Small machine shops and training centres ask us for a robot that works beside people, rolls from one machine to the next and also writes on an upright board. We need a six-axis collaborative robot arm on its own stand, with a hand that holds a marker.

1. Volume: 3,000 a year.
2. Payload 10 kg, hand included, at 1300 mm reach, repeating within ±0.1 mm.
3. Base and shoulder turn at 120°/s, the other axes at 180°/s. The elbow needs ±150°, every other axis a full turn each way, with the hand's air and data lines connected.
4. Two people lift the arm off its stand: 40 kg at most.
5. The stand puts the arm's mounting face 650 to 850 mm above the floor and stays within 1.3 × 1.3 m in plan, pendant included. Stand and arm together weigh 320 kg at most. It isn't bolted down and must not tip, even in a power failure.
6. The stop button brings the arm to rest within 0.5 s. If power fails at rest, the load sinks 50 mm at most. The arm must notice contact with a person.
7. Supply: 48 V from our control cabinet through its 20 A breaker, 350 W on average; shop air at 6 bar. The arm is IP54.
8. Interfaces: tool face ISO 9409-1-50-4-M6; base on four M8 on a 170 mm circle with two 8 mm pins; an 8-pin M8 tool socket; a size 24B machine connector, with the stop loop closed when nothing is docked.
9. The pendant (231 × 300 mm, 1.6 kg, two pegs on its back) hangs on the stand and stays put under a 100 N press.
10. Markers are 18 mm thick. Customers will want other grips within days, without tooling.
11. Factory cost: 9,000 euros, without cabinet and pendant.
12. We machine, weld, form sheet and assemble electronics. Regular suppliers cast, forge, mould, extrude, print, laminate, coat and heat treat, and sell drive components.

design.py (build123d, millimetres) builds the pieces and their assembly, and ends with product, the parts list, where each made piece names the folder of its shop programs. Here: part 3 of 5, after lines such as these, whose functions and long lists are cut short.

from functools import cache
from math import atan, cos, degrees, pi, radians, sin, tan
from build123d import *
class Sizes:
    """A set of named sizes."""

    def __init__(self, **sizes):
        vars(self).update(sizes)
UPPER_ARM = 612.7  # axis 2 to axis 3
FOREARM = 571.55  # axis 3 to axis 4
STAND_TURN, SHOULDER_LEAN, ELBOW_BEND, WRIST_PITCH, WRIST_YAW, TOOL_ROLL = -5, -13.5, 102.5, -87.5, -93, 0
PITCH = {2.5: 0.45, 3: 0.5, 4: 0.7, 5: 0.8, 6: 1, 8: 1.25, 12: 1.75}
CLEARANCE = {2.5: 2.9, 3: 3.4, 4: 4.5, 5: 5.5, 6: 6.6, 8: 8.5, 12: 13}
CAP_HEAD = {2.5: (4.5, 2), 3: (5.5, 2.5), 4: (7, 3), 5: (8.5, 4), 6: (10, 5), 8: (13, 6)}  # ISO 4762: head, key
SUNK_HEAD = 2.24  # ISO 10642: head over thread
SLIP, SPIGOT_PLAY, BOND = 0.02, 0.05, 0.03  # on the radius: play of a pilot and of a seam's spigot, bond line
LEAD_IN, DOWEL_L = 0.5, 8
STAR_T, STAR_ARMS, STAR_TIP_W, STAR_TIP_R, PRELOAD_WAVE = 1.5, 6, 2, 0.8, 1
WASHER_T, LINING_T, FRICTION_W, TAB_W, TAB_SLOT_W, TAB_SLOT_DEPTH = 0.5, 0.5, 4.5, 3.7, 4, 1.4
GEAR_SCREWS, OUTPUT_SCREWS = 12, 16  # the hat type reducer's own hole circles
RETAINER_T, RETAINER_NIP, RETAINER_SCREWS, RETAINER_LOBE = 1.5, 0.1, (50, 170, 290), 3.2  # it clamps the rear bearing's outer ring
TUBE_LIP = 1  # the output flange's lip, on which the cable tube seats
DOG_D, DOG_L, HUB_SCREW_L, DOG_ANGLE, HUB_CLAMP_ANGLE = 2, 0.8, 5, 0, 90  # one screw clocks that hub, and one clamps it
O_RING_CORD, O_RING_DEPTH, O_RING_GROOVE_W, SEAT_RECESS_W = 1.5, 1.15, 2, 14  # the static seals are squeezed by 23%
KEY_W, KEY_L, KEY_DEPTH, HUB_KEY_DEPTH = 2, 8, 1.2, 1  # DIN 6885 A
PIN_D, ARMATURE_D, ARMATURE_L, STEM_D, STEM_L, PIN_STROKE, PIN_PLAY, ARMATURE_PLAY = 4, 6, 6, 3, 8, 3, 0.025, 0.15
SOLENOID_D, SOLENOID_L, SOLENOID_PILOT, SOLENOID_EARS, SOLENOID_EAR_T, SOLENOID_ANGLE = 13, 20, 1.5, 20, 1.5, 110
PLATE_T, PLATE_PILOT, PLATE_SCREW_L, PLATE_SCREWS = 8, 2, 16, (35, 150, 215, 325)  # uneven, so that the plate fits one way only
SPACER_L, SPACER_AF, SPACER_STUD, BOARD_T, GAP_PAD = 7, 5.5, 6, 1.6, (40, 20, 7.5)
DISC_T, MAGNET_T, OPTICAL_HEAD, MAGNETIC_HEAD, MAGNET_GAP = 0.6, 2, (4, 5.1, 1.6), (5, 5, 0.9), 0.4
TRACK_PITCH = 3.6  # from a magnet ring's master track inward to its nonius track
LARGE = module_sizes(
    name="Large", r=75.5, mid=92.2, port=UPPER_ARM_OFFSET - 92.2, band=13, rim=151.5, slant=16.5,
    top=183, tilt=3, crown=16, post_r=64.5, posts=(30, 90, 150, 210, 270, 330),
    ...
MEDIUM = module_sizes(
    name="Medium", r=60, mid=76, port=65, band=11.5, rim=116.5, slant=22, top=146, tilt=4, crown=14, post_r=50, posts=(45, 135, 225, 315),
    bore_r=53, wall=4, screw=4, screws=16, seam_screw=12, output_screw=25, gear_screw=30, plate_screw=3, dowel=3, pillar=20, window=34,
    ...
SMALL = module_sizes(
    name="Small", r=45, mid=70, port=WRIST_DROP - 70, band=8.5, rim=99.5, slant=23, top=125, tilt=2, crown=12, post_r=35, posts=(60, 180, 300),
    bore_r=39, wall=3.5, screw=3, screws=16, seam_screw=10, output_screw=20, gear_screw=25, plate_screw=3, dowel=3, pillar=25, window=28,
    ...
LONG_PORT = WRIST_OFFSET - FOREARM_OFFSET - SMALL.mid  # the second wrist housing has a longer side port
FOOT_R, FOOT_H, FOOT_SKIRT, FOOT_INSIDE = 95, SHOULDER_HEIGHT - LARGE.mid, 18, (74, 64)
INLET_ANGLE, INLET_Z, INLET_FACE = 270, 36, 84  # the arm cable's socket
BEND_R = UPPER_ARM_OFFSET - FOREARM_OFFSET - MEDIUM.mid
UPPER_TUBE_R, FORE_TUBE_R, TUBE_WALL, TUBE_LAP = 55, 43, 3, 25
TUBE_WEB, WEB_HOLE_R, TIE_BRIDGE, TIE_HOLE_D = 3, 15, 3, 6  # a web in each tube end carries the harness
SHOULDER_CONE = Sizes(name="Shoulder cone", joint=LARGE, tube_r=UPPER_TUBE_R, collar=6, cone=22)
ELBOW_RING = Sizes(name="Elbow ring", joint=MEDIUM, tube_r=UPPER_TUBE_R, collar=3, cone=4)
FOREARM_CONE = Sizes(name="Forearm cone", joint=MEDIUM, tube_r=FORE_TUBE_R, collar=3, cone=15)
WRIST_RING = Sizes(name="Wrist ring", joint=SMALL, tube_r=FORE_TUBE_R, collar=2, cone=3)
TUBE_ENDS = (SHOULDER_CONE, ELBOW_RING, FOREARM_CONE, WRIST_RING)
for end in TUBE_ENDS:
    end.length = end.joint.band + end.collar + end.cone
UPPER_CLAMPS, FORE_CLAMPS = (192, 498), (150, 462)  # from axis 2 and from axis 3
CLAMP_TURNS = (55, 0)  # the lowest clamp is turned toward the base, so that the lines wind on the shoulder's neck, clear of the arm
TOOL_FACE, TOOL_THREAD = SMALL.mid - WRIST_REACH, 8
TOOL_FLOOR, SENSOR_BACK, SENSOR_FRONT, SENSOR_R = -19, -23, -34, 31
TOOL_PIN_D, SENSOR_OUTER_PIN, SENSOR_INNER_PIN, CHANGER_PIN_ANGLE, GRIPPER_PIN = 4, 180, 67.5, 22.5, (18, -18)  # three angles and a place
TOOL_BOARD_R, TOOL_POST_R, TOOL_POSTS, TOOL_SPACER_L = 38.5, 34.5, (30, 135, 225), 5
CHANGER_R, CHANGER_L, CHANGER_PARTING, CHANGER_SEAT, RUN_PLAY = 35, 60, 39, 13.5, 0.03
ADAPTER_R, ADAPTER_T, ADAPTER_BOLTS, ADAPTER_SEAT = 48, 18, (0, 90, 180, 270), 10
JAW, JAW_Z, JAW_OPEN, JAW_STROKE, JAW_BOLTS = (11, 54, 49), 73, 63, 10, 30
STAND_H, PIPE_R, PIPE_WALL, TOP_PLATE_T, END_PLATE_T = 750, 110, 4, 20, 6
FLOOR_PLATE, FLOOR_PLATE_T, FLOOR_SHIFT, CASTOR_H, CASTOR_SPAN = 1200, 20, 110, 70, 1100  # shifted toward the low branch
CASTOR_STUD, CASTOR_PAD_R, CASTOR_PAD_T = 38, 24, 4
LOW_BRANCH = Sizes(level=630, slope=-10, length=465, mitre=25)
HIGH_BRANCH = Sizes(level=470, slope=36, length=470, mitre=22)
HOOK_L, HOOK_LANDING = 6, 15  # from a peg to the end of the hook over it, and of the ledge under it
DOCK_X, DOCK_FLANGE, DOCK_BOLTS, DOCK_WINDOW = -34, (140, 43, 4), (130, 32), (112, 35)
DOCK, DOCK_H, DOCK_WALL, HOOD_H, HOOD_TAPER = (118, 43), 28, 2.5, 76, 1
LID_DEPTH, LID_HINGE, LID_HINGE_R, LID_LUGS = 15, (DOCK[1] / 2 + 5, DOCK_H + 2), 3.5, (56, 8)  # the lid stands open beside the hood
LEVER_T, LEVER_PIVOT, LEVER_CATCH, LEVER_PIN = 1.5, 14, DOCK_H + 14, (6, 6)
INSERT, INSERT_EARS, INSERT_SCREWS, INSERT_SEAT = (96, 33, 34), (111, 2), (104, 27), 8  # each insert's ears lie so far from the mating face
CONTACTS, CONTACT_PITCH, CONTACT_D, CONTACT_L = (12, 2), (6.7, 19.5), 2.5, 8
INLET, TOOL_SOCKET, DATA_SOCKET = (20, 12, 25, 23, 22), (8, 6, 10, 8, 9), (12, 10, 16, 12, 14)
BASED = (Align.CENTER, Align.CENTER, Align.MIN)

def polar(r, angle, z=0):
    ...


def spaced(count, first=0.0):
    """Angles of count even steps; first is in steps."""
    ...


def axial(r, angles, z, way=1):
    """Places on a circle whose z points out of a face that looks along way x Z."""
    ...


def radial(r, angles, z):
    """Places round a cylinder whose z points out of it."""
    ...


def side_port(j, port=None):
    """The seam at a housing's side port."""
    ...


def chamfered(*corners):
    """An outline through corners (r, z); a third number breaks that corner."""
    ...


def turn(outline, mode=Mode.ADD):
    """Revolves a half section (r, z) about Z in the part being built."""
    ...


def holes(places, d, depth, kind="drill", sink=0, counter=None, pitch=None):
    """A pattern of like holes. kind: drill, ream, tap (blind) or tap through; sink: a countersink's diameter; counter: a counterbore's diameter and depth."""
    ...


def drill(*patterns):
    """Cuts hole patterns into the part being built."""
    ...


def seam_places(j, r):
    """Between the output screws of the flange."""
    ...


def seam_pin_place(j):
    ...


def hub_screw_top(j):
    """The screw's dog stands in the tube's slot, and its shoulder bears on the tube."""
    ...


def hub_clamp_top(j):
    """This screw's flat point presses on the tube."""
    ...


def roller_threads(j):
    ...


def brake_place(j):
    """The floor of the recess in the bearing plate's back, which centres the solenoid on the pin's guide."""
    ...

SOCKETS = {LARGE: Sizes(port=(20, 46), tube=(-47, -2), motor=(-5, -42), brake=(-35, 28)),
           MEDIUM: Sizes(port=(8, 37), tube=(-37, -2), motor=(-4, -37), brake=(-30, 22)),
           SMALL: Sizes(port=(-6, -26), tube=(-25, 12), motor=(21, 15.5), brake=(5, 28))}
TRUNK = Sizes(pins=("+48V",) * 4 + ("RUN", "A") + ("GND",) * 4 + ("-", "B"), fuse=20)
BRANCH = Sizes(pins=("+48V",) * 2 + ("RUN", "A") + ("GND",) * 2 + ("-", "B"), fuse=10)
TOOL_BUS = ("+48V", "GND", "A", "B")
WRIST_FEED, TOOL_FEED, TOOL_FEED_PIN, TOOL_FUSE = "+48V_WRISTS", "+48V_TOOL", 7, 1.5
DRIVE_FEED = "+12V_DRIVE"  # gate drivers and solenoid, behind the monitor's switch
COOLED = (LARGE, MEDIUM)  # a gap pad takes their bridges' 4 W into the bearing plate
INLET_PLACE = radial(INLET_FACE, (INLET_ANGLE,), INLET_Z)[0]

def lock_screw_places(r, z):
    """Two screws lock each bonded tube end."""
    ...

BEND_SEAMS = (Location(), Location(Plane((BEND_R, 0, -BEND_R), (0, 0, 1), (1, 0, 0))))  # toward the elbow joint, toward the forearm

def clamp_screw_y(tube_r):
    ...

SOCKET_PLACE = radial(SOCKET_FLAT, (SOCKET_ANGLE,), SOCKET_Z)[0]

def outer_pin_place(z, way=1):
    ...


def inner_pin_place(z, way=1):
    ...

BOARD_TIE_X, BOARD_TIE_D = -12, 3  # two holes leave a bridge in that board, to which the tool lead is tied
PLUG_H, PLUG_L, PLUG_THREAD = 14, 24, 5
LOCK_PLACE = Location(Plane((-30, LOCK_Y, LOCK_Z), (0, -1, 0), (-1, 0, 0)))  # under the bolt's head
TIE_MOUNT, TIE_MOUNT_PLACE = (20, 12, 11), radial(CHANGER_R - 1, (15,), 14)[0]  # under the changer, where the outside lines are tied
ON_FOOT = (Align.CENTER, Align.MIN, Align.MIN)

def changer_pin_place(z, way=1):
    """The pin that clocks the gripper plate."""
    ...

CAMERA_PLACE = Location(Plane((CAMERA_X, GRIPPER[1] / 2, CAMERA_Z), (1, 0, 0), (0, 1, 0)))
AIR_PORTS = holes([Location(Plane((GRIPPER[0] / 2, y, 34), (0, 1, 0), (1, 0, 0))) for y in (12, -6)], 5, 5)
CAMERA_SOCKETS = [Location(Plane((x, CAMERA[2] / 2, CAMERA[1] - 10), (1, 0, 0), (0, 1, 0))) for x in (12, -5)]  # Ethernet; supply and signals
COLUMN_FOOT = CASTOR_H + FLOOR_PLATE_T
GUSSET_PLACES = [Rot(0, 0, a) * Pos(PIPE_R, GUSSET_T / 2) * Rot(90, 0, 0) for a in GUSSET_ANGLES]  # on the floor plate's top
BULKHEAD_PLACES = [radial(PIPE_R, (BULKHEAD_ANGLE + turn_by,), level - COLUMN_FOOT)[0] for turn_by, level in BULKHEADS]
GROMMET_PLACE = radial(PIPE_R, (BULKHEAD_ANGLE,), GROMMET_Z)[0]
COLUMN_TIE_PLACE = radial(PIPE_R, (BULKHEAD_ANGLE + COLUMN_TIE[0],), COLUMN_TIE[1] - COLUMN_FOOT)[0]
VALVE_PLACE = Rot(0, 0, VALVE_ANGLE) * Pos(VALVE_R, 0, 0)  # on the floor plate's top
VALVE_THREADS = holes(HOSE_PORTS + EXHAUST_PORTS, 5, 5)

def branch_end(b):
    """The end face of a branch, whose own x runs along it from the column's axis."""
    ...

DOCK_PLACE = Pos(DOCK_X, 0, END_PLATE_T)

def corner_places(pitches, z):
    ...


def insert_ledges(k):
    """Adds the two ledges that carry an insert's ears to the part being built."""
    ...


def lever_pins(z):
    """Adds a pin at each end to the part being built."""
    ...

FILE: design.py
@cache
def make_dock():
    """The bulkhead housing, open toward the branch, with the lever's pivots and the lugs of the lid's hinge."""
    with BuildPart() as housing:
        with BuildSketch():
            RectangleRounded(*DOCK_FLANGE[:2], 4)
        extrude(amount=DOCK_FLANGE[2])
        with BuildSketch():
            RectangleRounded(*DOCK, 4)
        extrude(amount=DOCK_H)
        with BuildSketch(Plane.YZ.offset(-LID_LUGS[0] / 2)):
            with Locations(LID_HINGE):
                Circle(LID_HINGE_R)
            Polygon((DOCK[1] / 2, DOCK_H - 14), (LID_HINGE[0] + LID_HINGE_R, DOCK_H), LID_HINGE, (DOCK[1] / 2, DOCK_H - 1), align=None)
        extrude(amount=-LID_LUGS[1])
        mirror(about=Plane.YZ)
        with BuildSketch():
            RectangleRounded(*DOCK_WINDOW, 1)
        extrude(amount=DOCK_H, mode=Mode.SUBTRACT)
        insert_ledges(0)
        lever_pins(LEVER_PIVOT)
        drill(holes(corner_places(DOCK_BOLTS, DOCK_FLANGE[2]), CLEARANCE[4], DOCK_FLANGE[2]))
    return housing.part


@cache
def make_dock_lid():
    """A shallow tray on a knuckle between the lugs. It stands open, with a sunk thumb grip in its free edge."""
    rim, low = LID_HINGE[0] - 2, LID_HINGE[1] + LID_HINGE_R + 0.5
    face = Plane((0, rim, low + DOCK[1] / 2), (1, 0, 0), (0, 1, 0))
    with BuildPart() as lid:
        with BuildSketch(face):
            RectangleRounded(DOCK[0] + 2, DOCK[1], 5)
        extrude(amount=3)
        with BuildSketch(face):
            RectangleRounded(DOCK[0] - 2, DOCK[1] - 4, 4)
        extrude(amount=LID_DEPTH)
        chamfer(lid.edges().group_by(Axis.Y)[-1], 1.5)
        with BuildSketch(face):
            RectangleRounded(DOCK[0] - 2 - 2 * DOCK_WALL, DOCK[1] - 9 - 2 * DOCK_WALL, 2)
        extrude(amount=LID_DEPTH - DOCK_WALL, mode=Mode.SUBTRACT)
        with Locations((0, rim + 3, low + DOCK[1] - 4)):
            Box(24, LID_DEPTH, 4, align=ON_FOOT, mode=Mode.SUBTRACT)
        with BuildSketch(Plane.YZ):
            with Locations(LID_HINGE):
                Circle(LID_HINGE_R)
                Rectangle(4, LID_HINGE_R + 4, align=(Align.CENTER, Align.MIN))
        extrude(amount=LID_LUGS[0] / 2, both=True)
    return lid.part


@cache
def make_dock_hood():
    """The blind plug's hood: it has no cable entry."""
    with BuildPart() as hood:
        with BuildSketch(Plane.XY.offset(DOCK_H)):
            RectangleRounded(*DOCK, 4)
        extrude(amount=HOOD_H, taper=HOOD_TAPER)
        fillet(hood.edges().group_by(Axis.Z)[-1], 1.5)
        with BuildSketch(Plane.XY.offset(DOCK_H)):
            RectangleRounded(DOCK[0] - 2 * DOCK_WALL, DOCK[1] - 2 * DOCK_WALL, 2.5)
        extrude(amount=HOOD_H - DOCK_WALL, taper=HOOD_TAPER, mode=Mode.SUBTRACT)
        insert_ledges(1)
        lever_pins(LEVER_CATCH)
    return hood.part


@cache
def make_dock_latch():
    """The locking lever: a bow along the far side, whose two cheeks turn on the housing's pivots and hook over the hood's pins."""
    inner, bow, top = DOCK[0] / 2 + 0.5, -DOCK[1] / 2 - 8, LEVER_CATCH + 7
    with BuildPart() as latch:
        with BuildSketch(Plane.YZ.offset(inner)) as cheek:
            Polygon((6, LEVER_PIVOT - 7), (6, top), (-10, top + 3), (bow, top - 2), (bow, top - 16), (-12, LEVER_PIVOT + 8), (-6, LEVER_PIVOT - 7), align=None)
            fillet(cheek.vertices().filter_by(lambda v: v.X > bow + 1), 2.5)
            with Locations((5, LEVER_PIVOT), (5, LEVER_CATCH)):
                SlotCenterToCenter(10, LEVER_PIN[0], mode=Mode.SUBTRACT)
        extrude(amount=LEVER_T)
        with Locations((0, bow, top - 16)):
            Box(inner, LEVER_T, 14, align=Align.MIN)
        mirror(about=Plane.YZ)
    return latch.part


@cache
def make_dock_insert(male):
    """24 poles with screw terminals, its mating face at z = 0."""
    with BuildPart() as insert:
        Box(*INSERT, align=(Align.CENTER, Align.CENTER, Align.MAX))
        with Locations((0, 0, -INSERT_SEAT)):
            Box(INSERT_EARS[0], INSERT[1], INSERT_EARS[1], align=(Align.CENTER, Align.CENTER, Align.MAX))
        with BuildSketch():
            with GridLocations(*CONTACT_PITCH, *CONTACTS):
                Circle(CONTACT_D / 2 + (0 if male else RUN_PLAY))
        extrude(amount=CONTACT_L) if male else extrude(amount=-CONTACT_L - 1, mode=Mode.SUBTRACT)
        drill(holes(corner_places(INSERT_SCREWS, -INSERT_SEAT), CLEARANCE[3], INSERT_EARS[1]))
    return insert.part


@cache
def make_castor():
    """Levelling castor with its pad wound down and its wheel off the floor."""
    with BuildPart() as castor:
        turn([(0, CASTOR_PAD_T), (CASTOR_PAD_R, CASTOR_PAD_T), (CASTOR_PAD_R, 10), (10, 14), (10, 24), (34, 24), (36, CASTOR_H),
              (6, CASTOR_H), (6, CASTOR_H + CASTOR_STUD), (0, CASTOR_H + CASTOR_STUD)])
        with Locations((-42, 0, 31)):
            Cylinder(25, 24, rotation=(90, 0, 0))
    return castor.part


@cache
def make_castor_pad():
    """On rubber the stand bears 1600 N m of the base's torque before it slides."""
    with BuildPart() as pad:
        Cylinder(CASTOR_PAD_R, CASTOR_PAD_T, align=BASED)
    return pad.part


# ================================================================ standard parts
@cache
def make_cap_screw(d, length):
    """ISO 4762."""
    head, key = CAP_HEAD[d]
    with BuildPart() as screw:
        turn(chamfered((0, -length), (d / 2, -length, d / 10), (d / 2, 0), (head / 2, 0), (head / 2, d, d / 10), (0, d)))
        with BuildSketch(Plane.XY.offset(d)):
            RegularPolygon(key / 2, 6, major_radius=False)
        extrude(amount=-0.55 * d, mode=Mode.SUBTRACT)
    return screw.part


@cache
def make_sunk_screw(d, length):
    """ISO 10642."""
    head_r = SUNK_HEAD * d / 2
    with BuildPart() as screw:
        turn(chamfered((0, -length), (d / 2, -length, d / 10), (d / 2, d / 2 - head_r), (head_r, 0), (0, 0)))
        with BuildSketch():
            RegularPolygon((d + 1) / 4, 6, major_radius=False)
        extrude(amount=-0.44 * d, mode=Mode.SUBTRACT)
    return screw.part


@cache
def make_set_screw(d, length):
    """ISO 4028, with a short dog."""
    with BuildPart() as screw:
        turn(chamfered((0, -length), (DOG_D / 2 - SLIP, -length), (DOG_D / 2 - SLIP, DOG_L - length), (d / 2, DOG_L - length, 0.2), (d / 2, 0), (0, 0)))
        with BuildSketch():
            RegularPolygon(d / 4, 6, major_radius=False)
        extrude(amount=-d / 2, mode=Mode.SUBTRACT)
    return screw.part


@cache
def make_flat_set_screw(d, length):
    """ISO 4026."""
    with BuildPart() as screw:
        turn(chamfered((0, -length), (d / 2, -length, d / 6), (d / 2, 0), (0, 0)))
        with BuildSketch():
            RegularPolygon(d / 4, 6, major_radius=False)
        extrude(amount=-d / 2, mode=Mode.SUBTRACT)
    return screw.part


@cache
def make_lock_nut(d, flats, height, overall):
    """ISO 10511."""
    with BuildPart() as nut:
        with BuildSketch():
            RegularPolygon(flats / 2, 6, major_radius=False)
            Circle(d / 2, mode=Mode.SUBTRACT)
        extrude(amount=height)
        turn([(d / 2, height), (0.47 * flats, height), (0.4 * flats, overall), (d / 2, overall)])
    return nut.part


@cache
def make_dowel(d, length):
    """ISO 2338."""
    with BuildPart() as pin:
        turn(chamfered((0, 0), (d / 2, 0, d / 10), (d / 2, length, d / 10), (0, length)))
    return pin.part


def spacer_thread(length):
    return holes([Pos(0, 0, length)], 3, min(8, length - 1.5))


@cache
def make_spacer(length):
    """Hexagon spacer M3, with a stud below z = 0 and a thread in its top."""
    with BuildPart() as spacer:
        with BuildSketch():
            RegularPolygon(SPACER_AF / 2, 6, major_radius=False)
        extrude(amount=length)
        with BuildSketch():
            Circle(1.5)
        extrude(amount=-SPACER_STUD)
        drill(spacer_thread(length))
    return spacer.part


# ================================================================ where things stand
STAND = Rot(0, 0, STAND_TURN - 90)
FOOT = STAND * Pos(0, 0, STAND_H)
COLUMN = STAND * Pos(0, 0, COLUMN_FOOT)
VALVE_AT = COLUMN * VALVE_PLACE
LOW_AT = STAND * Pos(0, 0, LOW_BRANCH.level) * Rot(0, -LOW_BRANCH.slope, 0)
HIGH_AT = STAND * Rot(0, 0, 180) * Pos(0, 0, HIGH_BRANCH.level) * Rot(0, -HIGH_BRANCH.slope, 0)
DOCK_PLATE, PENDANT_PLATE = LOW_AT * branch_end(LOW_BRANCH), HIGH_AT * branch_end(HIGH_BRANCH)
DOCK_AT = DOCK_PLATE * DOCK_PLACE
DESK = PENDANT_PLATE * Pos(0, 0, END_PLATE_T)
FLIP = Rot(0, 180, 0)


def module(name, size, frame, output, body, driven, port=None):
    """A joint module: its housing's frame and body, and those of its output."""
    return Sizes(name=name, size=size, frame=frame, output=output, body=body, driven=driven, rotor=name + " rotor",
                 star=name + " brake star", pin=name + " brake pin", port=frame * side_port(size, port))


BASE = module("base", LARGE, Pos(0, 0, STAND_H + FOOT_H) * Rot(0, 0, -90), FOOT * Pos(0, 0, FOOT_H), "shoulder", "stand")
SHOULDER = module("shoulder", LARGE, BASE.port * Rot(0, 0, SHOULDER_LEAN), BASE.port, "upper arm", "shoulder")
ELBOW_AT = SHOULDER.frame * Pos(UPPER_ARM, 0, LARGE.mid - MEDIUM.mid) * Rot(0, 0, 180)
ELBOW = module("elbow", MEDIUM, ELBOW_AT, ELBOW_AT * Rot(0, 0, 180 + ELBOW_BEND), "upper arm", "forearm")
WRIST_1_AT = ELBOW.output * Pos(FOREARM, 0, SMALL.mid - BEND_R) * FLIP
WRIST_1 = module("wrist 1", SMALL, WRIST_1_AT, WRIST_1_AT * Rot(0, 0, WRIST_PITCH), "forearm", "wrist 1 link")
WRIST_2_AT = WRIST_1.output * side_port(SMALL, LONG_PORT).inverse()
WRIST_2 = module("wrist 2", SMALL, WRIST_2_AT, WRIST_2_AT * Rot(0, 0, WRIST_YAW), "wrist 1 link", "wrist 2 link", LONG_PORT)
WRIST_3_AT = WRIST_2.output * side_port(SMALL).inverse()
WRIST_3 = module("wrist 3", SMALL, WRIST_3_AT, WRIST_3_AT * Rot(0, 0, TOOL_ROLL), "wrist 2 link", "tool")
MODULES = (BASE, SHOULDER, ELBOW, WRIST_1, WRIST_2, WRIST_3)

TUBE_END_AT = dict(zip(TUBE_ENDS, (SHOULDER.port, ELBOW.port, ELBOW.output * BEND_SEAMS[1], WRIST_1.port)))
TUBE_END_BODY = dict(zip(TUBE_ENDS, ("upper arm", "upper arm", "forearm", "forearm")))
SEAMS = {**{m: Sizes(size=m.size, frame=m.output, body=m.driven) for m in MODULES},
         **{e: Sizes(size=e.joint, frame=TUBE_END_AT[e], body=TUBE_END_BODY[e]) for e in TUBE_ENDS}}
TOOL = WRIST_3.output
TOOL_BOARD = TOOL * Pos(0, 0, TOOL_FLOOR + TOOL_SPACER_L)
CHANGER = TOOL * Pos(0, 0, TOOL_FACE) * FLIP
ADAPTER = CHANGER * Pos(0, 0, CHANGER_L)
HAND = ADAPTER * Pos(0, 0, ADAPTER_T)
TOOL_PINS = [TOOL * outer_pin_place(SENSOR_BACK)[0], TOOL * inner_pin_place(SENSOR_FRONT)[0], ADAPTER * changer_pin_place(0)[0], HAND * Pos(*GRIPPER_PIN)]
JAWS = [HAND, HAND * Rot(0, 0, 180)]  # lower, upper
PLUGS = [TOOL * SOCKET_PLACE * Pos(0, 0, 9) * Rot(0, 0, 90), HAND * CAMERA_PLACE * CAMERA_SOCKETS[1] * Pos(0, 0, 9) * Rot(0, 0, 180)]
DATA_PLUG = HAND * CAMERA_PLACE * CAMERA_SOCKETS[0] * Pos(0, 0, 9)
UPPER_CLAMP_AT = [SHOULDER.frame * Location(Plane((x, 0, LARGE.mid), (0, -1, 0), (1, 0, 0))) * Rot(0, 0, a) for x, a in zip(UPPER_CLAMPS, CLAMP_TURNS)]
TIE_MOUNTS = (CHANGER * TIE_MOUNT_PLACE, COLUMN * COLUMN_TIE_PLACE)
FORE_CLAMP_AT = [ELBOW.output * Location(Plane((x, 0, -BEND_R), (0, -1, 0), (1, 0, 0))) for x in FORE_CLAMPS]
CLAMP_BOLTS = [at * Rot(0, 0, half) * Location(Plane((0, clamp_screw_y(r), 0), (0, 0, 1), (1, 0, 0)))
               for r, places in ((UPPER_TUBE_R, UPPER_CLAMP_AT), (FORE_TUBE_R, FORE_CLAMP_AT)) for at in places for half in (0, 180)]


def housed(j, *places):
    """Places in every housing of one size: levels on the axis, or locations."""
    return [m.frame * (p if isinstance(p, Location) else Pos(0, 0, p)) for m in MODULES if m.size is j for p in places or [0]]


def on_output(j, *places):
    return [m.output * p for m in MODULES if m.size is j for p in places or [Location()]]


def on_seams(j, *places):
    return [s.frame * p for s in SEAMS.values() if s.size is j for p in places or [Location()]]


def at_brakes(*places):
    return [m.frame * brake_place(m.size) * p for m in MODULES for p in places]


def at_posts(j, z):
    return housed(j, *axial(j.post_r, j.posts, z))


# ================================================================ parts list, bodies, joins and order
ALUMINIUM, CASTING, STEEL = "aluminium 6061-T6", "aluminium A356", "mild steel S235"
GREY, BLUE, BRIGHT, STAND_GREY = "#7f8084 paint", "#9cc6e6 plastic", "aluminium", "#5f5e5c paint"
RATIO = 101  # the gear passes 70% of the motor's torque
# joint: rated and peak torque in N m, speed; motor: N m without end and at peak, amps without end and at peak; the reducer's momentary limit; grams
RATINGS = {LARGE: Sizes(rated=300, peak=330, speed=120, torque=(4.25, 4.7), amps=(16.5, 19), momentary=841, stator=760, rotor=365),
           MEDIUM: Sizes(rated=140, peak=150, speed=180, torque=(2.0, 2.15), amps=(11.6, 13), momentary=369, stator=405, rotor=210),
           SMALL: Sizes(rated=40, peak=56, speed=180, torque=(0.57, 0.8), amps=(3.5, 5), momentary=143, stator=150, rotor=60)}


def point(place, *local):
    return [round(v, 3) for v in (place * Pos(*local or (0, 0, 0))).position]


def way(place, *local):
    return [round(v, 6) for v in (place * Pos(*local or (0, 0, 1))).position - place.position]


def copies(piece, count, nth=0):
    return [f"{piece}-{nth * count + k + 1}" for k in range(count)]


def sized(m, piece, count):
    """A module's or seam's copies of a piece that comes in three sizes."""
    fellows = [other for other in (MODULES if m in MODULES else SEAMS.values()) if other.size is m.size]
    return copies(f"{m.size.name} {piece}", count, fellows.index(m))


def own(m, piece):
    return sized(m, piece, 1)[0]


def common(m, piece):
    """A module's copy of a piece that all six share."""
    return f"{piece}-{MODULES.index(m) + 1}"


def output_heads(m):
    fellows = [other for other in MODULES if other.size.encoder is m.size.encoder]
    return copies(m.size.encoder.head, len(m.size.heads), fellows.index(m))


def on_posts(m, piece):
    before = sum(len(other.size.posts) for other in MODULES[:MODULES.index(m)])
    return [f"{piece}-{before + k + 1}" for k in range(len(m.size.posts))]


HOUSING = dict(zip(MODULES, ("Large housing-1", "Large housing-2", "Medium housing-1", "Small housing-1", "Long small housing-1", "Small housing-2")))
NECK = dict(zip(SEAMS, ("Foot-1", HOUSING[BASE], "Elbow bend-1", HOUSING[WRIST_2], HOUSING[WRIST_3],
                        "Tool housing-1", HOUSING[SHOULDER], HOUSING[ELBOW], "Elbow bend-1", HOUSING[WRIST_1])))


def made(material, finish, *names):
    return {name: {"folder": name.lower().replace(" ", "_"), "material": material, "finish": finish} for name in names}


def tapped(*patterns):
    return [{"male": False, "d": h.d, "pitch": h.pitch, "from": point(p), "to": point(p, 0, 0, -h.depth)} for h in patterns for p in h.places]


def stud(d, pitch, length, start=0):
    return [{"male": True, "d": d, "pitch": pitch, "from": [0, 0, start], "to": [0, 0, start - length]}]


def spacer(length):
    threads = stud(3, PITCH[3], SPACER_STUD) + tapped(spacer_thread(length))
    return {"bought": f"hexagon spacer M3 x {length}, male and female", "material": "steel", "finish": "zinc steel", "threads": threads}


def module_pieces(j):
    n, rating, bore = j.name, RATINGS[j], round(2 * j.shaft_r)
    gear = {"bought": f"strain wave reducer size {j.gear}, high-torque hat type with crossed roller output bearing, 200 and 202 teeth, {rating.momentary} N m momentary",
            "material": "steel", "finish": "steel"}
    motor = f"frameless servo motor {2 * j.stator_r} x {j.stack}, 48 V, {rating.torque[0]} N m at {rating.amps[0]} A, {rating.torque[1]} N m at {rating.amps[1]} A"
    ball = {"bought": f"BEARING 68{bore // 5:02d}"} if bore < 30 else {"bought": "ball bearing 61806-2Z, 30 x 42 x 7", "material": "steel", "finish": "steel"}
    seal = {"material": "rubber NBR", "finish": "black rubber"}
    spring = {"material": "spring steel", "finish": "blackened steel", "flexible": True}
    return {
        **made("aluminium 7075-T6", BRIGHT, f"{n} output flange"),
        **made(ALUMINIUM, BRIGHT, f"{n} bearing plate", f"{n} disc hub", f"{n} magnet hub"),
        **made("stainless steel 304", "steel", f"{n} cable tube"),
        **made("alloy steel 42CrMo4", "steel", f"{n} motor shaft"),
        **made("spring steel", "steel", f"{n} brake star", f"{n} friction washer"),
        **made(STEEL, "zinc steel", f"{n} bearing retainer"),
        **made("FR4", "green plastic", f"{n} drive board"),
        **made("PP", BLUE, f"{n} cap"),
        **made("foam", "#7f8084 rubber", f"{n} cap gasket"),
        **made("rubber NBR", "black rubber", f"{n} band"),
        **made("PTFE", "#a9abad plastic", f"{n} slide ring"),
        **{f"{n} {part}": gear for part in ("flexspline", "circular spline", "wave generator", "roller bearing outer ring")},
        f"{n} roller bearing inner ring": {**gear, "threads": tapped(roller_threads(j))},
        f"{n} stator": {"bought": motor, "material": "steel", "finish": "copper", "grams": rating.stator},
        f"{n} rotor": {"bought": motor, "material": "steel", "finish": "blackened steel", "grams": rating.rotor},
        f"{n} ball bearing inner ring": ball, f"{n} ball bearing outer ring": ball,
        f"{n} front lip seal": {"bought": f"shaft seal {bore - 2} x {2 * j.front_seal_r:g} x 4 NBR", **seal},
        f"{n} rear lip seal": {"bought": f"shaft seal {bore} x {bore + 8} x 4 NBR", **seal},
        f"{n} preload wave washer": {"bought": f"wave spring washer for a {bore + 12} mm bore", **spring},
        f"{n} disc spring": {"folder": f"{n.lower()}_disc_spring", **spring},
        f"{n} circlip": {"bought": f"circlip DIN 471 {bore + 3} x {j.clip_t}", **spring},
        f"{n} cam snap ring": {"bought": f"snap ring SW {bore - 1} x {j.ring_t}", **spring},
        f"{n} bearing snap ring": {"bought": f"snap ring SW {bore} x {j.ring_t}", **spring},
        f"{n} brake lining": {"bought": f"dry friction lining ring {bore + 12} x {LINING_T}, friction 0.35 to 0.45 on steel",
                              "material": "phenolic laminate", "finish": "#5a4632 plastic"},
        f"{n} flange O-ring": {"bought": f"ORING {j.flange_ring}x{O_RING_CORD}"}, f"{n} seat O-ring": {"bought": f"ORING {j.seat_ring}x{O_RING_CORD}"},
        f"{n} encoder disc": {"bought": f"reflective code disc {bore + 17} mm", "material": "aluminium", "finish": "chrome"},
        f"{n} encoder magnet ring": {"bought": f"axial nonius magnet ring {j.encoder.outside} x {j.encoder.bore} x {MAGNET_T} for {j.encoder.chip}, "
                                               f"{j.encoder.pairs} pole pairs on {2 * j.master_r:.2f} mm and {j.encoder.pairs - 1} on {2 * (j.master_r - TRACK_PITCH):.2f} mm",
                                     "material": "steel", "finish": "blackened steel"},
        f"{n} gear screw": {"bought": f"ISO4762 M{j.screw}x{j.gear_screw}"},
        f"{n} output screw": {"bought": f"ISO4762 M{j.screw}x{j.output_screw}"},
        f"{n} plate screw": {"bought": f"ISO4762 M{j.plate_screw}x{PLATE_SCREW_L}"},
        f"{n} seam screw": {"bought": f"ISO10642 M{j.screw}x{j.seam_screw}"},
        f"{n} dowel": {"bought": f"ISO2338 {j.dowel}x{DOWEL_L}"},
        f"{n} cap pillar": spacer(j.pillar)}


def gear_unit(m):
    return [own(m, part) for part in ("flexspline", "roller bearing outer ring", "roller bearing inner ring", "circular spline", "wave generator")]


def solenoid_screws(m):
    return copies("Solenoid screw", 2, MODULES.index(m))


def retainer_screws(m):
    return copies("Retainer screw", len(RETAINER_SCREWS), MODULES.index(m))


def gap_pad(m):
    return [common(m, "Gap pad")] if m.size in COOLED else []


def seam_pin(key):
    return f"Seam pin-{list(SEAMS).index(key) + 1}"


def module_bodies(m):
    """What stands with the housing, what turns with the output, the rotor, the star that slips on it, and the brake pin."""
    j = m.size
    fixed = [own(m, p) for p in ("flexspline", "roller bearing outer ring", "seat O-ring", "rear lip seal", "stator",
                                 "preload wave washer", "bearing plate", "bearing retainer", "drive board", "cap gasket", "cap", "slide ring")]
    fixed += [common(m, p) for p in ("Brake solenoid", "Brake spring", "Motor encoder head")] + output_heads(m)
    fixed += sized(m, "gear screw", GEAR_SCREWS) + sized(m, "ball bearing outer ring", 2) + sized(m, "plate screw", len(PLATE_SCREWS))
    fixed += sized(m, "cap pillar", len(j.posts)) + on_posts(m, "Board spacer") + on_posts(m, "Cap screw")
    fixed += solenoid_screws(m) + retainer_screws(m) + gap_pad(m)
    output = [own(m, p) for p in ("roller bearing inner ring", "circular spline", "output flange", "dowel",
                                  "flange O-ring", "front lip seal", "cable tube", "magnet hub", "encoder magnet ring")]
    rotor = [own(m, p) for p in ("motor shaft", "rotor", "wave generator", "disc spring", "circlip", "disc hub", "encoder disc",
                                 "cam snap ring", "bearing snap ring")]
    return [(m.body, [HOUSING[m], *fixed]),
            (m.driven, output + sized(m, "output screw", OUTPUT_SCREWS) + [common(m, "Hub set screw"), common(m, "Hub clamp screw")]),
            (m.rotor, rotor + sized(m, "ball bearing inner ring", 2) + sized(m, "friction washer", 2) + sized(m, "brake lining", 2) + [common(m, "Shaft key")]),
            (m.star, [own(m, "brake star")]),
            (m.pin, [common(m, "Solenoid plunger"), common(m, "Brake pin")])]


def module_joins(m):
    housing, shaft, flange, board = HOUSING[m], own(m, "motor shaft"), own(m, "output flange"), own(m, "drive board")
    return [[own(m, "stator"), housing, "glue"], [own(m, "rear lip seal"), housing, "press"],
            [own(m, "rotor"), shaft, "glue"], [own(m, "disc hub"), shaft, "glue"],
            *[[ring, shaft, "press"] for ring in sized(m, "ball bearing inner ring", 2)],
            *[[own(m, ring), shaft, "snap"] for ring in ("circlip", "cam snap ring", "bearing snap ring")],
            *[[lining, washer, "glue"] for lining, washer in zip(sized(m, "brake lining", 2), sized(m, "friction washer", 2))],
            *[[pad, own(m, "bearing plate"), "glue"] for pad in gap_pad(m)],  # by its tacky side
            [seam_pin(m), flange, "press"], [own(m, "encoder disc"), own(m, "disc hub"), "glue"],
            [own(m, "front lip seal"), flange, "press"], [own(m, "dowel"), flange, "press"],
            [own(m, "cable tube"), flange, "press"], [own(m, "cable tube"), flange, "glue"],  # the fit centres it, and retaining compound holds it
            [own(m, "encoder magnet ring"), own(m, "magnet hub"), "glue"], [own(m, "cap gasket"), housing, "glue"],
            [common(m, "Brake pin"), common(m, "Solenoid plunger"), "glue"],
            [common(m, "Motor encoder head"), board, "solder"], *[[head, board, "solder"] for head in output_heads(m)]]


def put(names, place=None, travel=0, side=1):
    """A step of the order: the copies come along the z of that place."""
    step = {"put": [names] if isinstance(names, str) else names}
    return {**step, "from": way(place, 0, 0, side), "travel": travel} if travel else step


def group(name, *steps):
    return {"group": name, "steps": list(steps)}


def module_steps(m):
    """A joint module is built and tested on the bench."""
    j, n = m.size, m.name

    def rear(names):
        return put(names, m.frame, j.top)

    def front(names):
        return put(names, m.frame, j.top, -1)

    balls = [list(rings) for rings in zip(sized(m, "ball bearing inner ring", 2), sized(m, "ball bearing outer ring", 2))]
    washers, linings = sized(m, "friction washer", 2), sized(m, "brake lining", 2)
    return [
        group(f"{n} front washer", put(washers[0]), rear(linings[0])), group(f"{n} rear washer", put(washers[1]), front(linings[1])),
        group(f"{n} shaft", put(own(m, "motor shaft")), front(own(m, "rotor")), front(balls[0]),
              rear(own(m, "disc spring")), rear(f"@{n} front washer"), rear(own(m, "brake star")), rear(f"@{n} rear washer"), rear(own(m, "circlip"))),
        group(f"{n} flange", put(own(m, "output flange")), rear(own(m, "cable tube")), rear(own(m, "front lip seal")), rear(own(m, "dowel")),
              rear(own(m, "flange O-ring")),  # greased, so that it stays in its groove
              put(seam_pin(m), m.output * seam_pin_place(j), 10)),
        group(f"{n} disc", put(own(m, "disc hub")), rear(own(m, "encoder disc"))),
        group(f"{n} board", put(own(m, "drive board")), front(common(m, "Motor encoder head")), rear(output_heads(m))),
        group(f"{n} magnet", put(own(m, "magnet hub")), front(own(m, "encoder magnet ring"))),
        group(f"{n} plunger", put(common(m, "Solenoid plunger")), front(common(m, "Brake pin"))),
        group(f"{n} module", put(HOUSING[m]), rear(own(m, "stator")), front(own(m, "rear lip seal")), front(own(m, "slide ring")),
              rear(own(m, "preload wave washer")), rear(f"@{n} shaft"), rear(own(m, "bearing plate")), rear(sized(m, "plate screw", len(PLATE_SCREWS))),
              rear(balls[1]),  # pressed on by its inner ring, with the shaft's nose on an anvil
              rear(own(m, "bearing snap ring")), rear(own(m, "bearing retainer")), rear(retainer_screws(m)),
              {"put": [common(m, "Shaft key")], "path": [way(m.frame, KEY_W, 0, 0), way(m.frame, 0, 0, -j.top)]},
              front(own(m, "seat O-ring")), front(gear_unit(m)), front(sized(m, "gear screw", GEAR_SCREWS)), front(own(m, "cam snap ring")),
              front(f"@{n} flange"), front(sized(m, "output screw", OUTPUT_SCREWS)),
              rear(f"@{n} disc"), rear(f"@{n} plunger"), rear(common(m, "Brake spring")), rear(common(m, "Brake solenoid")), rear(solenoid_screws(m)),
              rear(on_posts(m, "Board spacer")), *[rear(pad) for pad in gap_pad(m)], rear(f"@{n} board"),
              rear(sized(m, "cap pillar", len(j.posts))),  # they draw the board down on its spacers before the ring's gap is set
              rear(f"@{n} magnet"), put(common(m, "Hub set screw"), m.output * hub_screw_top(j), 6),
              put(common(m, "Hub clamp screw"), m.output * hub_clamp_top(j), 6),  # tightened with the shims in the gap
              rear(own(m, "cap gasket")))]


def seam_steps(key):
    """Its screws are tightened crosswise; then the band is stretched over them."""
    s = SEAMS[key]
    screws, places, half = sized(s, "seam screw", s.size.screws), seam_places(s.size, s.size.neck_r), s.size.screws // 2
    return [*[put(screws[k], s.frame * places[k], 20) for first in range(half) for k in (first, first + half)], {"put": [own(s, "band")], "in_place": "opened"}]


def tube_steps(name, tube, ends):
    steps = [put(tube)]
    for e in ends:
        steps += [put(f"{e.name}-1", TUBE_END_AT[e], 40, -1), put(seam_pin(e), TUBE_END_AT[e] * seam_pin_place(e.joint), 10)]
        steps += [put(screw, TUBE_END_AT[e] * at, 15) for screw, at in zip(copies("Tube screw", 2, TUBE_ENDS.index(e)), lock_screw_places(e.tube_r, 0))]
    return group(name, *steps)


CLAMPS = [(copies("Upper arm clamp", 2, k), at)
          for k, at in enumerate(UPPER_CLAMP_AT)] + [(copies("Forearm clamp", 2, k), at) for k, at in enumerate(FORE_CLAMP_AT)]


def clamp_steps():
    steps = [put(half, at * Rot(0, 90, 0), 80, side) for halves, at in CLAMPS for half, side in zip(halves, (1, -1))]
    for k, at in enumerate(CLAMP_BOLTS, 1):
        steps += [put(f"Clamp nut-{k}", at, 40, -1), put(f"Clamp screw-{k}", at, 60)]
    return steps


def assembly_order():
    return [
        group("stand frame", put("Column-1"), put("Top plate-1", STAND, 20), put("Floor plate-1", STAND, 20, -1),
              *[put(name, COLUMN * at * Rot(0, 90, 0), 40) for name, at in zip(copies("Gusset", 4), GUSSET_PLACES)],
              put("Low branch-1", STAND * Rot(0, 90, 0), 150), put("High branch-1", STAND * Rot(0, -90, 0), 150),
              put("Dock plate-1", DOCK_PLATE, 20), put("Pendant plate-1", PENDANT_PLATE, 20), put(copies("Pendant lug", 2) + copies("Pendant rest", 2), DESK, 20)),
        *[step for m in MODULES for step in module_steps(m)],
        tube_steps("upper tube", "Upper arm tube-1", TUBE_ENDS[:2]), tube_steps("fore tube", "Forearm tube-1", TUBE_ENDS[2:]),
        group("sensor", put("Tool flange-1"), put("Flange seal-1", TOOL, 10), put("Tool pin-2", TOOL, 10), put("Force sensor-1", TOOL, 20),
              put(copies("Flange screw", 4), TOOL, 30)),
        group("hand", put("Gripper plate-1"), put("Tool pin-3", ADAPTER, 10, -1), put("Tool pin-4", ADAPTER, 10),
              put(["Gripper body-1", *copies("Gripper jaw", 2), *copies("Gripper rod", 8), *copies("Port plug", 4)], HAND, 20),
              put(copies("Gripper screw", 4), HAND, 40, -1), put("Changer tool half-1", ADAPTER, 20, -1), put(copies("Gripper plate screw", 4), ADAPTER, 50, -1),
              put(copies("Air fitting", 2), HAND * AIR_PORTS.places[0], 20),
              put(["Camera-1", *copies("Lamp screw", 2)], HAND * CAMERA_PLACE, 40), put(copies("Camera screw", 2), HAND * CAMERA_PLACE, 50)),
        group("tool end", put("Tool housing-1"), put("Tool pin-1", TOOL, 30, -1), put("@sensor", TOOL, 40, -1),
              put(copies("Sensor screw", 4), TOOL, 50), put(copies("Tool board spacer", 3), TOOL, 50),
              put("Tool board-1", TOOL, 50), put(copies("Tool board screw", 3), TOOL, 50), put("Tool socket-1", TOOL * SOCKET_PLACE, 20)),
        group("valve", put("Valve-1"),
              *[put(name, VALVE_AT * at, 15) for name, at in zip(copies("Valve fitting", 3) + copies("Silencer", 2), VALVE_THREADS.places)]),
        group("blind plug", put("Dock plug insert-1"), put("Dock hood-1", DOCK_AT, 50), put(copies("Insert screw", 4, 1), DOCK_AT, 30, -1)),
        group("foot", put("Foot-1"), put("Foot cover-1", FOOT, 10, -1)),
        put("@stand frame"), *[put([f"Castor-{k}", f"Castor pad-{k}"], STAND, 50, -1) for k in range(1, 5)],
        put(copies("Castor nut", 4), STAND, 30), put(copies("Foot pin", 2), STAND, 30),
        *[put(name, COLUMN * at, 20) for name, at in zip(("Air union-1", "Air union-2", "Camera socket-1"), BULKHEAD_PLACES)],
        put("Grommet-1", COLUMN * GROMMET_PLACE, 15), put("@valve", STAND, 30), put(copies("Valve screw", 2), STAND, 40),
        put("Valve guard-1", STAND, 50), put(copies("Guard screw", 4), STAND, 30),
        *[put(f"{piece}-2", TIE_MOUNTS[1], 30) for piece in ("Tie mount", "Tie mount screw")],
        {"put": ["Grommet-2"], "path": [way(STAND, -100, 0, 0), [0, 0, 160]]},
        put(["Dock housing-1", "Dock lid-1"], DOCK_AT, 20), put(copies("Dock screw", 4), DOCK_AT, 80),
        put("Dock socket insert-1", DOCK_AT, 90), put(copies("Insert screw", 4), DOCK_AT, 70),
        put("@blind plug", DOCK_AT, 70), put("Dock latch-1", DOCK_AT * Rot(90, 0, 0), 40),
        put("@foot", FOOT, 30), put(copies("Foot bolt", 4), FOOT, 130), put("Arm socket-1", FOOT * INLET_PLACE, 30),
        put("@base module", BASE.frame, 40), *seam_steps(BASE),
        put("@shoulder module", SHOULDER.frame, 40), *seam_steps(SHOULDER),
        put("@upper tube", SHOULDER.port, 40), *seam_steps(SHOULDER_CONE),
        put("@elbow module", ELBOW.port, 40, -1), *seam_steps(ELBOW_RING),
        put("Elbow bend-1", ELBOW.frame, 40, -1), *seam_steps(ELBOW),
        put("@fore tube", TUBE_END_AT[FOREARM_CONE], 40), *seam_steps(FOREARM_CONE),
        put("@wrist 1 module", WRIST_1.port, 40, -1), *seam_steps(WRIST_RING),
        put("@wrist 2 module", WRIST_1.frame, 40, -1), *seam_steps(WRIST_1),
        put("@wrist 3 module", WRIST_2.frame, 40, -1), *seam_steps(WRIST_2),
        put("@tool end", TOOL, 40, -1), *seam_steps(WRIST_3),
        *[step for m in MODULES for step in (put(own(m, "cap"), m.frame, 70), put(on_posts(m, "Cap screw"), m.frame, 30))],
        put(["Tool changer-1", "Changer block-1"], CHANGER, 20), put(copies("Changer screw", 4), CHANGER, 60),
        *[put(f"{piece}-1", TIE_MOUNTS[0], 30) for piece in ("Tie mount", "Tie mount screw")],
        put("@hand", CHANGER, 30), put("Changer catch-1", CHANGER * LOCK_PLACE, 70),
        put("Finger-1", JAWS[0] * Rot(0, 90, 0), 80), put(copies("Finger screw", 2), JAWS[0] * Rot(0, 90, 0), 40),
        put(["Marker-1", "Marker nose-1"], JAWS[1] * Rot(0, 90, 0), 100),
        put("Finger-2", JAWS[1] * Rot(0, 90, 0), 80), put(copies("Finger screw", 2, 1), JAWS[1] * Rot(0, 90, 0), 40),
        put("Tool plug-1", PLUGS[0], 20), *[{"put": [name], "path": [way(at, 0, 0, PLUG_THREAD + 1), way(HAND, 0, 40, 0)]}
                                            for name, at in (("Tool plug-2", PLUGS[1]), ("Data plug-1", DATA_PLUG))],
        *clamp_steps(),
        {"put": ["Pendant-1", "Pendant screen-1", "Stop button-1", "Freedrive button-1", "Power button-1"],
         "path": [way(DESK, -(HOOK_L + HOOK_LANDING) / 2, 0, 0), way(DESK, 0, 0, 40)]}]


def all_bodies():
    bodies = {
        "stand": ["Floor plate-1", "Column-1", "Top plate-1", "Foot-1", "Tie mount-2"], "shoulder": [],
        "upper arm": ["Upper arm tube-1", "Shoulder cone-1", "Elbow ring-1",
                      *[c for piece in ("Tube screw", "Upper arm clamp", "Clamp screw", "Clamp nut") for c in copies(piece, 4)]],
        "forearm": ["Forearm tube-1", "Elbow bend-1", "Forearm cone-1", "Wrist ring-1", *copies("Forearm clamp", 4),
                    *[c for piece in ("Tube screw", "Clamp screw", "Clamp nut") for c in copies(piece, 4, 1)]],
        "wrist 1 link": [], "wrist 2 link": [],
        "tool": ["Tool housing-1", "Force sensor-1", "Tool flange-1", "Flange seal-1", "Tool board-1", "Tool socket-1",
                 "Tool changer-1", "Changer tool half-1", "Changer block-1", "Changer catch-1", "Tie mount-1", "Tie mount screw-1",
                 "Gripper plate-1", "Gripper body-1", "Camera-1", "Data plug-1", *copies("Tool pin", 4), *copies("Port plug", 4), *copies("Lamp screw", 2),
                 *[c for piece in ("Flange screw", "Sensor screw", "Changer screw", "Gripper plate screw", "Gripper screw") for c in copies(piece, 4)],
                 *copies("Tool board spacer", 3), *copies("Tool board screw", 3),
                 *copies("Air fitting", 2), *copies("Camera screw", 2), *copies("Tool plug", 2)],
        "lower jaw": ["Gripper jaw-1", *copies("Gripper rod", 4), "Finger-1", *copies("Finger screw", 2), "Marker-1", "Marker nose-1"],
        "upper jaw": ["Gripper jaw-2", *copies("Gripper rod", 4, 1), "Finger-2", *copies("Finger screw", 2, 1)]}
    seams = [(s.body, [own(s, "band"), seam_pin(key), *sized(s, "seam screw", s.size.screws)]) for key, s in SEAMS.items()]
    for body, names in [pair for m in MODULES for pair in module_bodies(m)] + seams:
        bodies.setdefault(body, []).extend(names)
    return bodies


# Every module turns 360 degrees each way from the stretched arm, and has no stop. In the whole arm the elbow's travel ends where the wrist's housing meets the shoulder's.
TRAVEL = {m: 168 if m is ELBOW else 360 for m in MODULES}
POSE = dict(zip(MODULES, (-90 - STAND_TURN, SHOULDER_LEAN - 90, ELBOW_BEND, WRIST_PITCH + 90, WRIST_YAW, TOOL_ROLL)))


def module_joints(m):
    on, moves = (m.driven, m.body) if m in (BASE, SHOULDER) else (m.body, m.driven)
    return ({"name": m.name, "type": "hinge", "on": on, "moves": moves, "at": point(m.frame, 0, 0, (m.size.spline_end + m.size.roller_end) / 2),
             "axis": way(m.frame), "range": [-TRAVEL[m] - POSE[m], TRAVEL[m] - POSE[m]]},
            {"name": m.rotor, "type": "hinge", "on": m.body, "moves": m.rotor, "at": point(m.frame, 0, 0, m.size.back), "axis": way(m.frame)},
            {"name": m.star, "type": "hinge", "on": m.rotor, "moves": m.star, "at": point(m.frame, 0, 0, m.size.star + STAR_T / 2), "axis": way(m.frame),
             "holds_by": [sized(m, "brake lining", 2)[0], own(m, "brake star")]},
            {"name": m.pin, "type": "slide", "on": m.body, "moves": m.pin,
             "at": point(m.frame * brake_place(m.size)), "axis": way(m.frame), "range": [-PIN_STROKE, 0]})


# The six axes' angles at the points of two letters on an upright board
LETTER_O = ((-16.4, -3.5, 7.5, 4.1, 16.4, -1), (-22.9, -1.3, 18.2, 17.2, 22.9, -1.4), (-15.8, 5.6, 26, 31.7, 15.8, -1), (0, 13, 25.3, 38.3, 0, 0),
            (14, 15.4, 16.7, 32.3, -14, 0.9), (19.3, 12.7, 6.2, 19.2, -19.3, 1.2), (14.4, 6.7, -0.5, 6.4, -14.4, 0.9), (0, 0, 0, 0, 0, 0))
LETTER_V = ((-37.5, -12.2, 8.3, -3.1, 37.4, -2.6), (-31.5, -4.5, 3.3, -0.7, 31.5, -2.1),
            (-42.5, 10.8, 27.5, 39.4, 42.4, -3.1), (-54.3, 2.3, -1.6, 2.8, 54.2, -4.5))
PARKED = (-25, -25, 10, -15, 25, -45)


def show():
    def go(angles, seconds, **more):
        return {"move": {m.name: angle for m, angle in zip(MODULES, angles)}, "seconds": seconds, **more}

    return [*[go(angles, 0.3, steady=True) for angles in LETTER_O], *[go(angles, 0.6) for angles in LETTER_V], go(PARKED, 1),
            {"move": {"lower jaw": JAW_STROKE, "upper jaw": JAW_STROKE}, "seconds": 0.4}]


# ================================================================ wiring
# 48 V, 7.3 A on average: from the control box (left out), by the arm socket and the bus leads, to J1 and J2 of each drive board and J1 of the tool board.
#   Mains, its fuse and its earth stay in that box, and so does the resistor that takes the braking energy; each drive board clamps spikes by a TVS.
#   The box's 20 A breaker guards the trunk (four AWG20 wires and 6 A contacts a pole), and the controller paces all axes together to stay under it.
#   A 10 A fuse on the elbow's board guards the wrists' branch (two a pole), and a 1.5 A fuse on the last wrist's board the tool lead.
# Stop, category 1, in two channels: the pendant's button trips the box's safety relay, which opens RUN, a wire of the bus, at once, and its contactors after 0.5 s.
#   Both processors of a joint read RUN: the controller brakes the motor to rest within 0.4 s and then drops the pin, and the monitor watches that ramp.
#   RUN also enables each 12 V converter, through a capacitor that holds for 0.7 s; after that no gate driver or solenoid has a supply,
#   whatever the motors feed back and the firmware does.
# Safety, in two channels: beside the controller each drive board has a monitor with its own regulator, read head, current amplifiers and transceiver.
#   The two compare angle, speed and torque over CHECK and report to the box apart. The controller stops a joint by the gates and the brake's low-side switch,
#   the monitor by a high-side switch before gate drivers and solenoid.
# RS-485 (A, B): a twisted pair in every bus lead, ended by 120 ohms on the tool board.
# 12 V, 1 A: on each drive board, for the gate drivers and, by J4, the brake solenoid (0.67 A for 0.1 s, then 0.2 A).
# 5 V, 0.25 A: from the 12 V, for the magnetic read heads and the two 3.3 V regulators, which feed the two channels.
# 3.3 V, 0.1 A: on the tool board by a step-down converter, for its controller and, by J2, the force sensor.
# Motors: each board's three-phase bridge, by J3; 16.5, 11.6 and 3.5 A without end, 19, 13 and 5 A at peak.
# 12 or 24 V, 0.6 A (VTOOL): on the tool board, by J3, the tool socket and the camera cable. The camera takes 24 V; its Ethernet comes by the column lines and the dress pack.
# Air, 6 bar: from the shop's regulator to the valve under its guard on the floor plate, and by the column lines, the unions and the dress pack to both sides of the gripper's pistons.
#   A 24 V output of the box opens the gripper; without power the valve's spring keeps it shut.
AIR_HOSE, ETHERNET = {"kind": "PU hose 6x4 blue", "d": 6}, {"kind": "grey Ethernet robot cable", "d": 4.8, "amps": 0.1}
BUS_WIRES = {"+48V": "AWG20 red", "GND": "AWG20 black", "RUN": "AWG26 yellow"}
PAIR_COLOURS, PAIR_LAY = {"A": "white", "B": "orange"}, 15
# port, tube: the cap pillars that the bus leads are tied to
LEADS = {LARGE: Sizes(gauge="AWG14", motor=132, brake=36, port=30, tube=210), MEDIUM: Sizes(gauge="AWG16", motor=90, brake=32, port=45, tube=135),
         SMALL: Sizes(gauge="AWG22", motor=80, brake=26, port=300, tube=180)}


def socket(m, ref, **more):
    return {"board": own(m, "drive board"), "ref": ref, **more}


def terminal(on, by, place, z=0, **more):
    return {"on": on, "by": by, "at": point(place, 0, 0, z), "out": way(place), "row": way(place, 0, 1, 0), **more}


def toward_socket(j, side):
    """1 if a lead goes anticlockwise from its pillar to its socket, else -1."""
    return 1 if Vector(polar(1, getattr(LEADS[j], side))).cross(Vector(getattr(SOCKETS[j], side))).Z > 0 else -1


def pillar_tie(m, side, **more):
    """The lead rises along the inner side of a cap pillar, where a tie takes its pull and twist off the plug."""
    j, angle, rise = m.size, getattr(LEADS[m.size], side), 50
    at = m.frame * Rot(0, 0, angle) * Pos(j.post_r - SPACER_AF / 2 - (3.2 if j is SMALL else 4.1), 0, j.board_top + j.pillar / 2)
    return {"tie": sized(m, "cap pillar", len(j.posts))[j.posts.index(angle)], "at": point(at),
            "along": way(at, 0, toward_socket(j, side) * cos(radians(rise)), sin(radians(rise))), **more}


def tube_way(m):
    """From the tie over to the axis, and out through the cable tube."""
    j = m.size
    bow = polar(j.post_r / 2, LEADS[j].tube - 30 * toward_socket(j, "tube"), j.tube_end + 8)
    return [point(m.frame, *p) for p in (bow, (0, 0, j.tube_end), (0, 0, j.seat), (0, 0, TUBE_LIP + 1))]


def port_way(m):
    """From the side port through its window and the notch in plate and board, toward the tie."""
    j, gap = m.size, (m.size.sleeve_r + m.size.r - m.size.wall) / 2
    side = toward_socket(j, "port")
    return [point(m.frame, *p) for p in ((j.r - 1, 3 * side, max(j.mid + 3, j.stack_end + 4)), (gap, 5 * side, j.board))]


def twisted_pair(first, last):
    """RS-485 between two plugs, each given by the nets of its pins. The pair is twisted up to its crimps and has no jacket, so that it winds with the joint."""
    return [[net, f"a.{first.index(net) + 1}", f"b.{last.index(net) + 1}", f"AWG26 {colour} silicone in a twisted pair of {PAIR_LAY} mm lay", 0.05]
            for net, colour in PAIR_COLOURS.items()]


def bus(name, line, first, last, *via, feed="+48V", **more):
    """The wires and the twisted pair lie loose beside each other, so that a joint's turning winds them over the whole length between the ties."""
    share, via = line.fuse / line.pins.count("GND"), ["a", *via, "b"]
    runs = [via]
    if "near" in via:  # inside an arm tube, where nothing twists them, they are tied together
        near, far = via.index("near"), via.index("far")
        runs = [via[:near + 1], {"via": via[near:far + 1], "cover": "ties"}, via[far:]]
    return {"name": name, "ends": {"a": first, "b": last}, "runs": runs, **more,
            "wires": [[feed if net == "+48V" else net, f"a.{k}", f"b.{k}", f"{BUS_WIRES[net]} silicone", share if net in ("+48V", "GND") else 0.05]
                      for k, net in enumerate(line.pins, 1) if net in BUS_WIRES] + twisted_pair(line.pins, line.pins)}


def web(e):
    return TUBE_END_AT[e] * Pos(0, 0, e.length + TUBE_LAP - TUBE_WEB)


def web_ties(first, second):
    """A cable tie round the bridge in each tube end's web."""
    return {name: {"tie": f"{e.name}-1", "at": point(web(e), 0, WEB_HOLE_R + TIE_BRIDGE / 2, -2.1), "along": way(web(e), 1, 0, 0)}
            for name, e in (("near", first), ("far", second))}


def through_tube(first, second, between, onward):
    """Over the tie in each tube end and through both webs, with the free lengths after the ties."""
    mouth, behind = (16, 8, -16), ((-14, 8, -6), (-6, 0, TUBE_WEB + 4))
    return [point(web(first), *mouth), "near", between, *[point(web(first), *p) for p in behind],
            *[point(web(second), *p) for p in behind[::-1]], "far", onward, point(web(second), *mouth)]

def bus_leads():
    socket_back = FOOT * INLET_PLACE * FLIP
    inlet = terminal("Arm socket-1", "lead", socket_back, INLET[1],
                     pins={str(k): point(socket_back, *polar(5, a, INLET[1])) for k, a in enumerate(spaced(len(TRUNK.pins)), 1)})
    bend = point(ELBOW.output * Pos(BEND_R, 0, 0) * Rot(0, -45, 0), -BEND_R, 0, 0)

    def between_wrists(name, near, far, length):
        return bus(name, BRANCH, socket(near, "J2", fitted_in_place=True), socket(far, "J1"), 26, "out", length, *tube_way(near), *port_way(far), "in", 27,
                   holds={"out": pillar_tie(near, "tube"), "in": pillar_tie(far, "port")}, after=f"@{far.name} module")

    tool_wires = ((f"{TOOL_FEED}>+48V", TOOL_FEED_PIN, "red"), ("GND", BRANCH.pins.index("GND") + 1, "black"))
    board_tie = {"tie": "Tool board-1", "at": point(TOOL_BOARD, BOARD_TIE_X, 0, BOARD_T + 2), "along": way(TOOL_BOARD, -1, 0, 0)}
    return [
        bus("Base lead", TRUNK, inlet, socket(BASE, "J2", after="@base module"), 330, point(FOOT, *polar(20, INLET_ANGLE, INLET_Z + 12)), *tube_way(BASE)[::-1], "in", 36,
            holds={"in": pillar_tie(BASE, "tube", after="@base module")}, after="Arm socket-1"),
        bus("Shoulder lead", TRUNK, socket(BASE, "J1"), socket(SHOULDER, "J2"), 43, "out", 310, *port_way(BASE)[::-1], *tube_way(SHOULDER)[::-1], "in", 36,
            holds={"out": pillar_tie(BASE, "port"), "in": pillar_tie(SHOULDER, "tube")}, after="@shoulder module"),
        bus("Upper arm lead", TRUNK, socket(SHOULDER, "J1", after="@upper tube"), socket(ELBOW, "J1", after="@elbow module"),
            43, "out", 155, *port_way(SHOULDER)[::-1], *through_tube(SHOULDER_CONE, ELBOW_RING, 435, 125), *port_way(ELBOW), "in", 32,
            holds={**web_ties(SHOULDER_CONE, ELBOW_RING), "out": pillar_tie(SHOULDER, "port", after="@upper tube"),
                   "in": pillar_tie(ELBOW, "port", after="@elbow module")}, after="Elbow ring-1"),
        bus("Forearm lead", BRANCH, socket(ELBOW, "J2", after="@fore tube"), socket(WRIST_1, "J1", after="@wrist 1 module"),
            43, "out", 350, *tube_way(ELBOW), bend, *through_tube(FOREARM_CONE, WRIST_RING, 450, 115), *port_way(WRIST_1), "in", 27, feed=f"{WRIST_FEED}>+48V",
            holds={**web_ties(FOREARM_CONE, WRIST_RING), "out": pillar_tie(ELBOW, "tube", after="@fore tube"),
                   "in": pillar_tie(WRIST_1, "port", after="@wrist 1 module")}, after="Wrist ring-1"),
        between_wrists("Wrist 2 lead", WRIST_1, WRIST_2, 225), between_wrists("Wrist 3 lead", WRIST_2, WRIST_3, 210),
        {"name": "Tool lead", "after": "Tool socket-1", "holds": {"out": pillar_tie(WRIST_3, "tube", after="@tool end"), "in": board_tie},
         "ends": {"a": socket(WRIST_3, "J2", after="@tool end", fitted_in_place=True), "b": {"board": "Tool board-1", "ref": "J1"}},
         "runs": [["a", 20, "out", 166, *tube_way(WRIST_3), "in", 10, "b"]],
         "wires": [[net, f"a.{pin}", f"b.{k}", f"AWG26 {colour} silicone", 0.4]
                   for k, (net, pin, colour) in enumerate(tool_wires, 1)] + twisted_pair(BRANCH.pins, TOOL_BUS)}]


def module_leads(m):
    """Stator and solenoid come with their wires."""
    j, (x, y), name = m.size, SOCKETS[m.size].motor, m.name.capitalize()
    turns, gap = radial(j.stator_r - 2.5, (0,), j.stack_end + j.end_turns / 2)[0], j.sleeve_r + 2.5
    side = 4 if y > 0 else -4
    over = (x + 38, y + 10, j.board_top + 5) if j is MEDIUM else ((x + gap) / 2, (y + side) / 2, j.top - (16 if j is LARGE else 8))  # the elbow's plug lies flat
    return [{"name": f"{name} motor", "after": own(m, "stator"),
             "ends": {"motor": terminal(own(m, "stator"), "lead", m.frame * turns), "board": socket(m, "J3", after=f"@{m.name} magnet")},
             "runs": [["motor", LEADS[j].motor, point(m.frame, gap, side, j.board), point(m.frame, *over), "board"]],
             "wires": [[phase, f"motor.{k}", f"board.{k}", f"{LEADS[j].gauge} {colour} silicone", RATINGS[j].amps[0]]
                       for k, phase, colour in zip((1, 2, 3), "UVW", ("red", "white", "black"))]},
            {"name": f"{name} brake", "after": f"@{m.name} magnet",
             "ends": {"coil": terminal(common(m, "Brake solenoid"), "lead", m.frame * brake_place(j), SOLENOID_L), "board": socket(m, "J4")},
             "runs": [["coil", LEADS[j].brake, "board"]],
             "wires": [[DRIVE_FEED, "coil.1", "board.1", "AWG26 red", 0.2], ["COIL", "coil.2", "board.2", "AWG26 blue", 0.2]]}]


def tool_leads():
    sensor = zip(("+3V3", "GND", "SCL", "SDA"), ("red", "black", "yellow", "green"))
    pins = zip(("TOOL_A", "TOOL_B", "IN1", "IN0", "VTOOL", "OUT1", "OUT0", "GND"), ("white", "brown", "green", "yellow", "grey", "pink", "blue", "red"))
    plugs = {name: terminal(on, "M8 8", at * Pos(0, 0, PLUG_H) * Rot(0, 90, 0), PLUG_L, drawn=f"Tool plug-{k}")
             for k, name, on, at in zip((1, 2), ("arm", "camera"), ("Tool socket-1", "Camera-1"), PLUGS)}
    spare = ((25, -68, -132), (82, -30, -122), (70, -22, -72), (20, -48, -45), (-42, -36, -30), (-72, 0, -14), (-58, 36, 2))  # a loop under the wrist, an arch over the plate
    return [{"name": "Force sensor", "after": "Tool socket-1",
             "ends": {"sensor": terminal("Force sensor-1", "lead", TOOL * Pos(2, 2), SENSOR_BACK, row=way(TOOL, 1, 0, 0)),
                      "board": {"board": "Tool board-1", "ref": "J2"}},
             "runs": [["sensor", 32, point(TOOL_BOARD, 3, 2, 3), point(TOOL_BOARD, 3, 8, 7), "board"]],
             "wires": [[net, f"sensor.{k}", f"board.{k}", f"AWG28 {colour}", 0.05] for k, (net, colour) in enumerate(sensor, 1)]},
            {"name": "Tool socket", "after": "Tool socket-1", "runs": [["socket", 32, "board"]],
             "ends": {"socket": terminal("Tool socket-1", "lead", TOOL * SOCKET_PLACE * FLIP, TOOL_SOCKET[1]),
                      "board": {"board": "Tool board-1", "ref": "J3", "fitted_in_place": True}},
             "wires": [[net, f"socket.{k}", f"board.{k}", f"AWG28 {colour} PTFE", 0.6 if k in (5, 8) else 0.1] for k, (net, colour) in enumerate(pins, 1)]},
            {"name": "Camera cable", "ends": plugs, "runs": [["arm", 450, *[point(HAND, *p) for p in spare], "camera"]],
             "cables": [{"kind": "8x0.14 black cable", "d": 4.5, "from": "arm", "to": "camera", "amps": 0.2}]}]


BASE_LOOP = 1605  # it winds round column and shoulder as both axes turn fully
WRIST_LOOP = 860  # it hangs 110 lower than writing alone needs, so that the three wrist axes turn fully
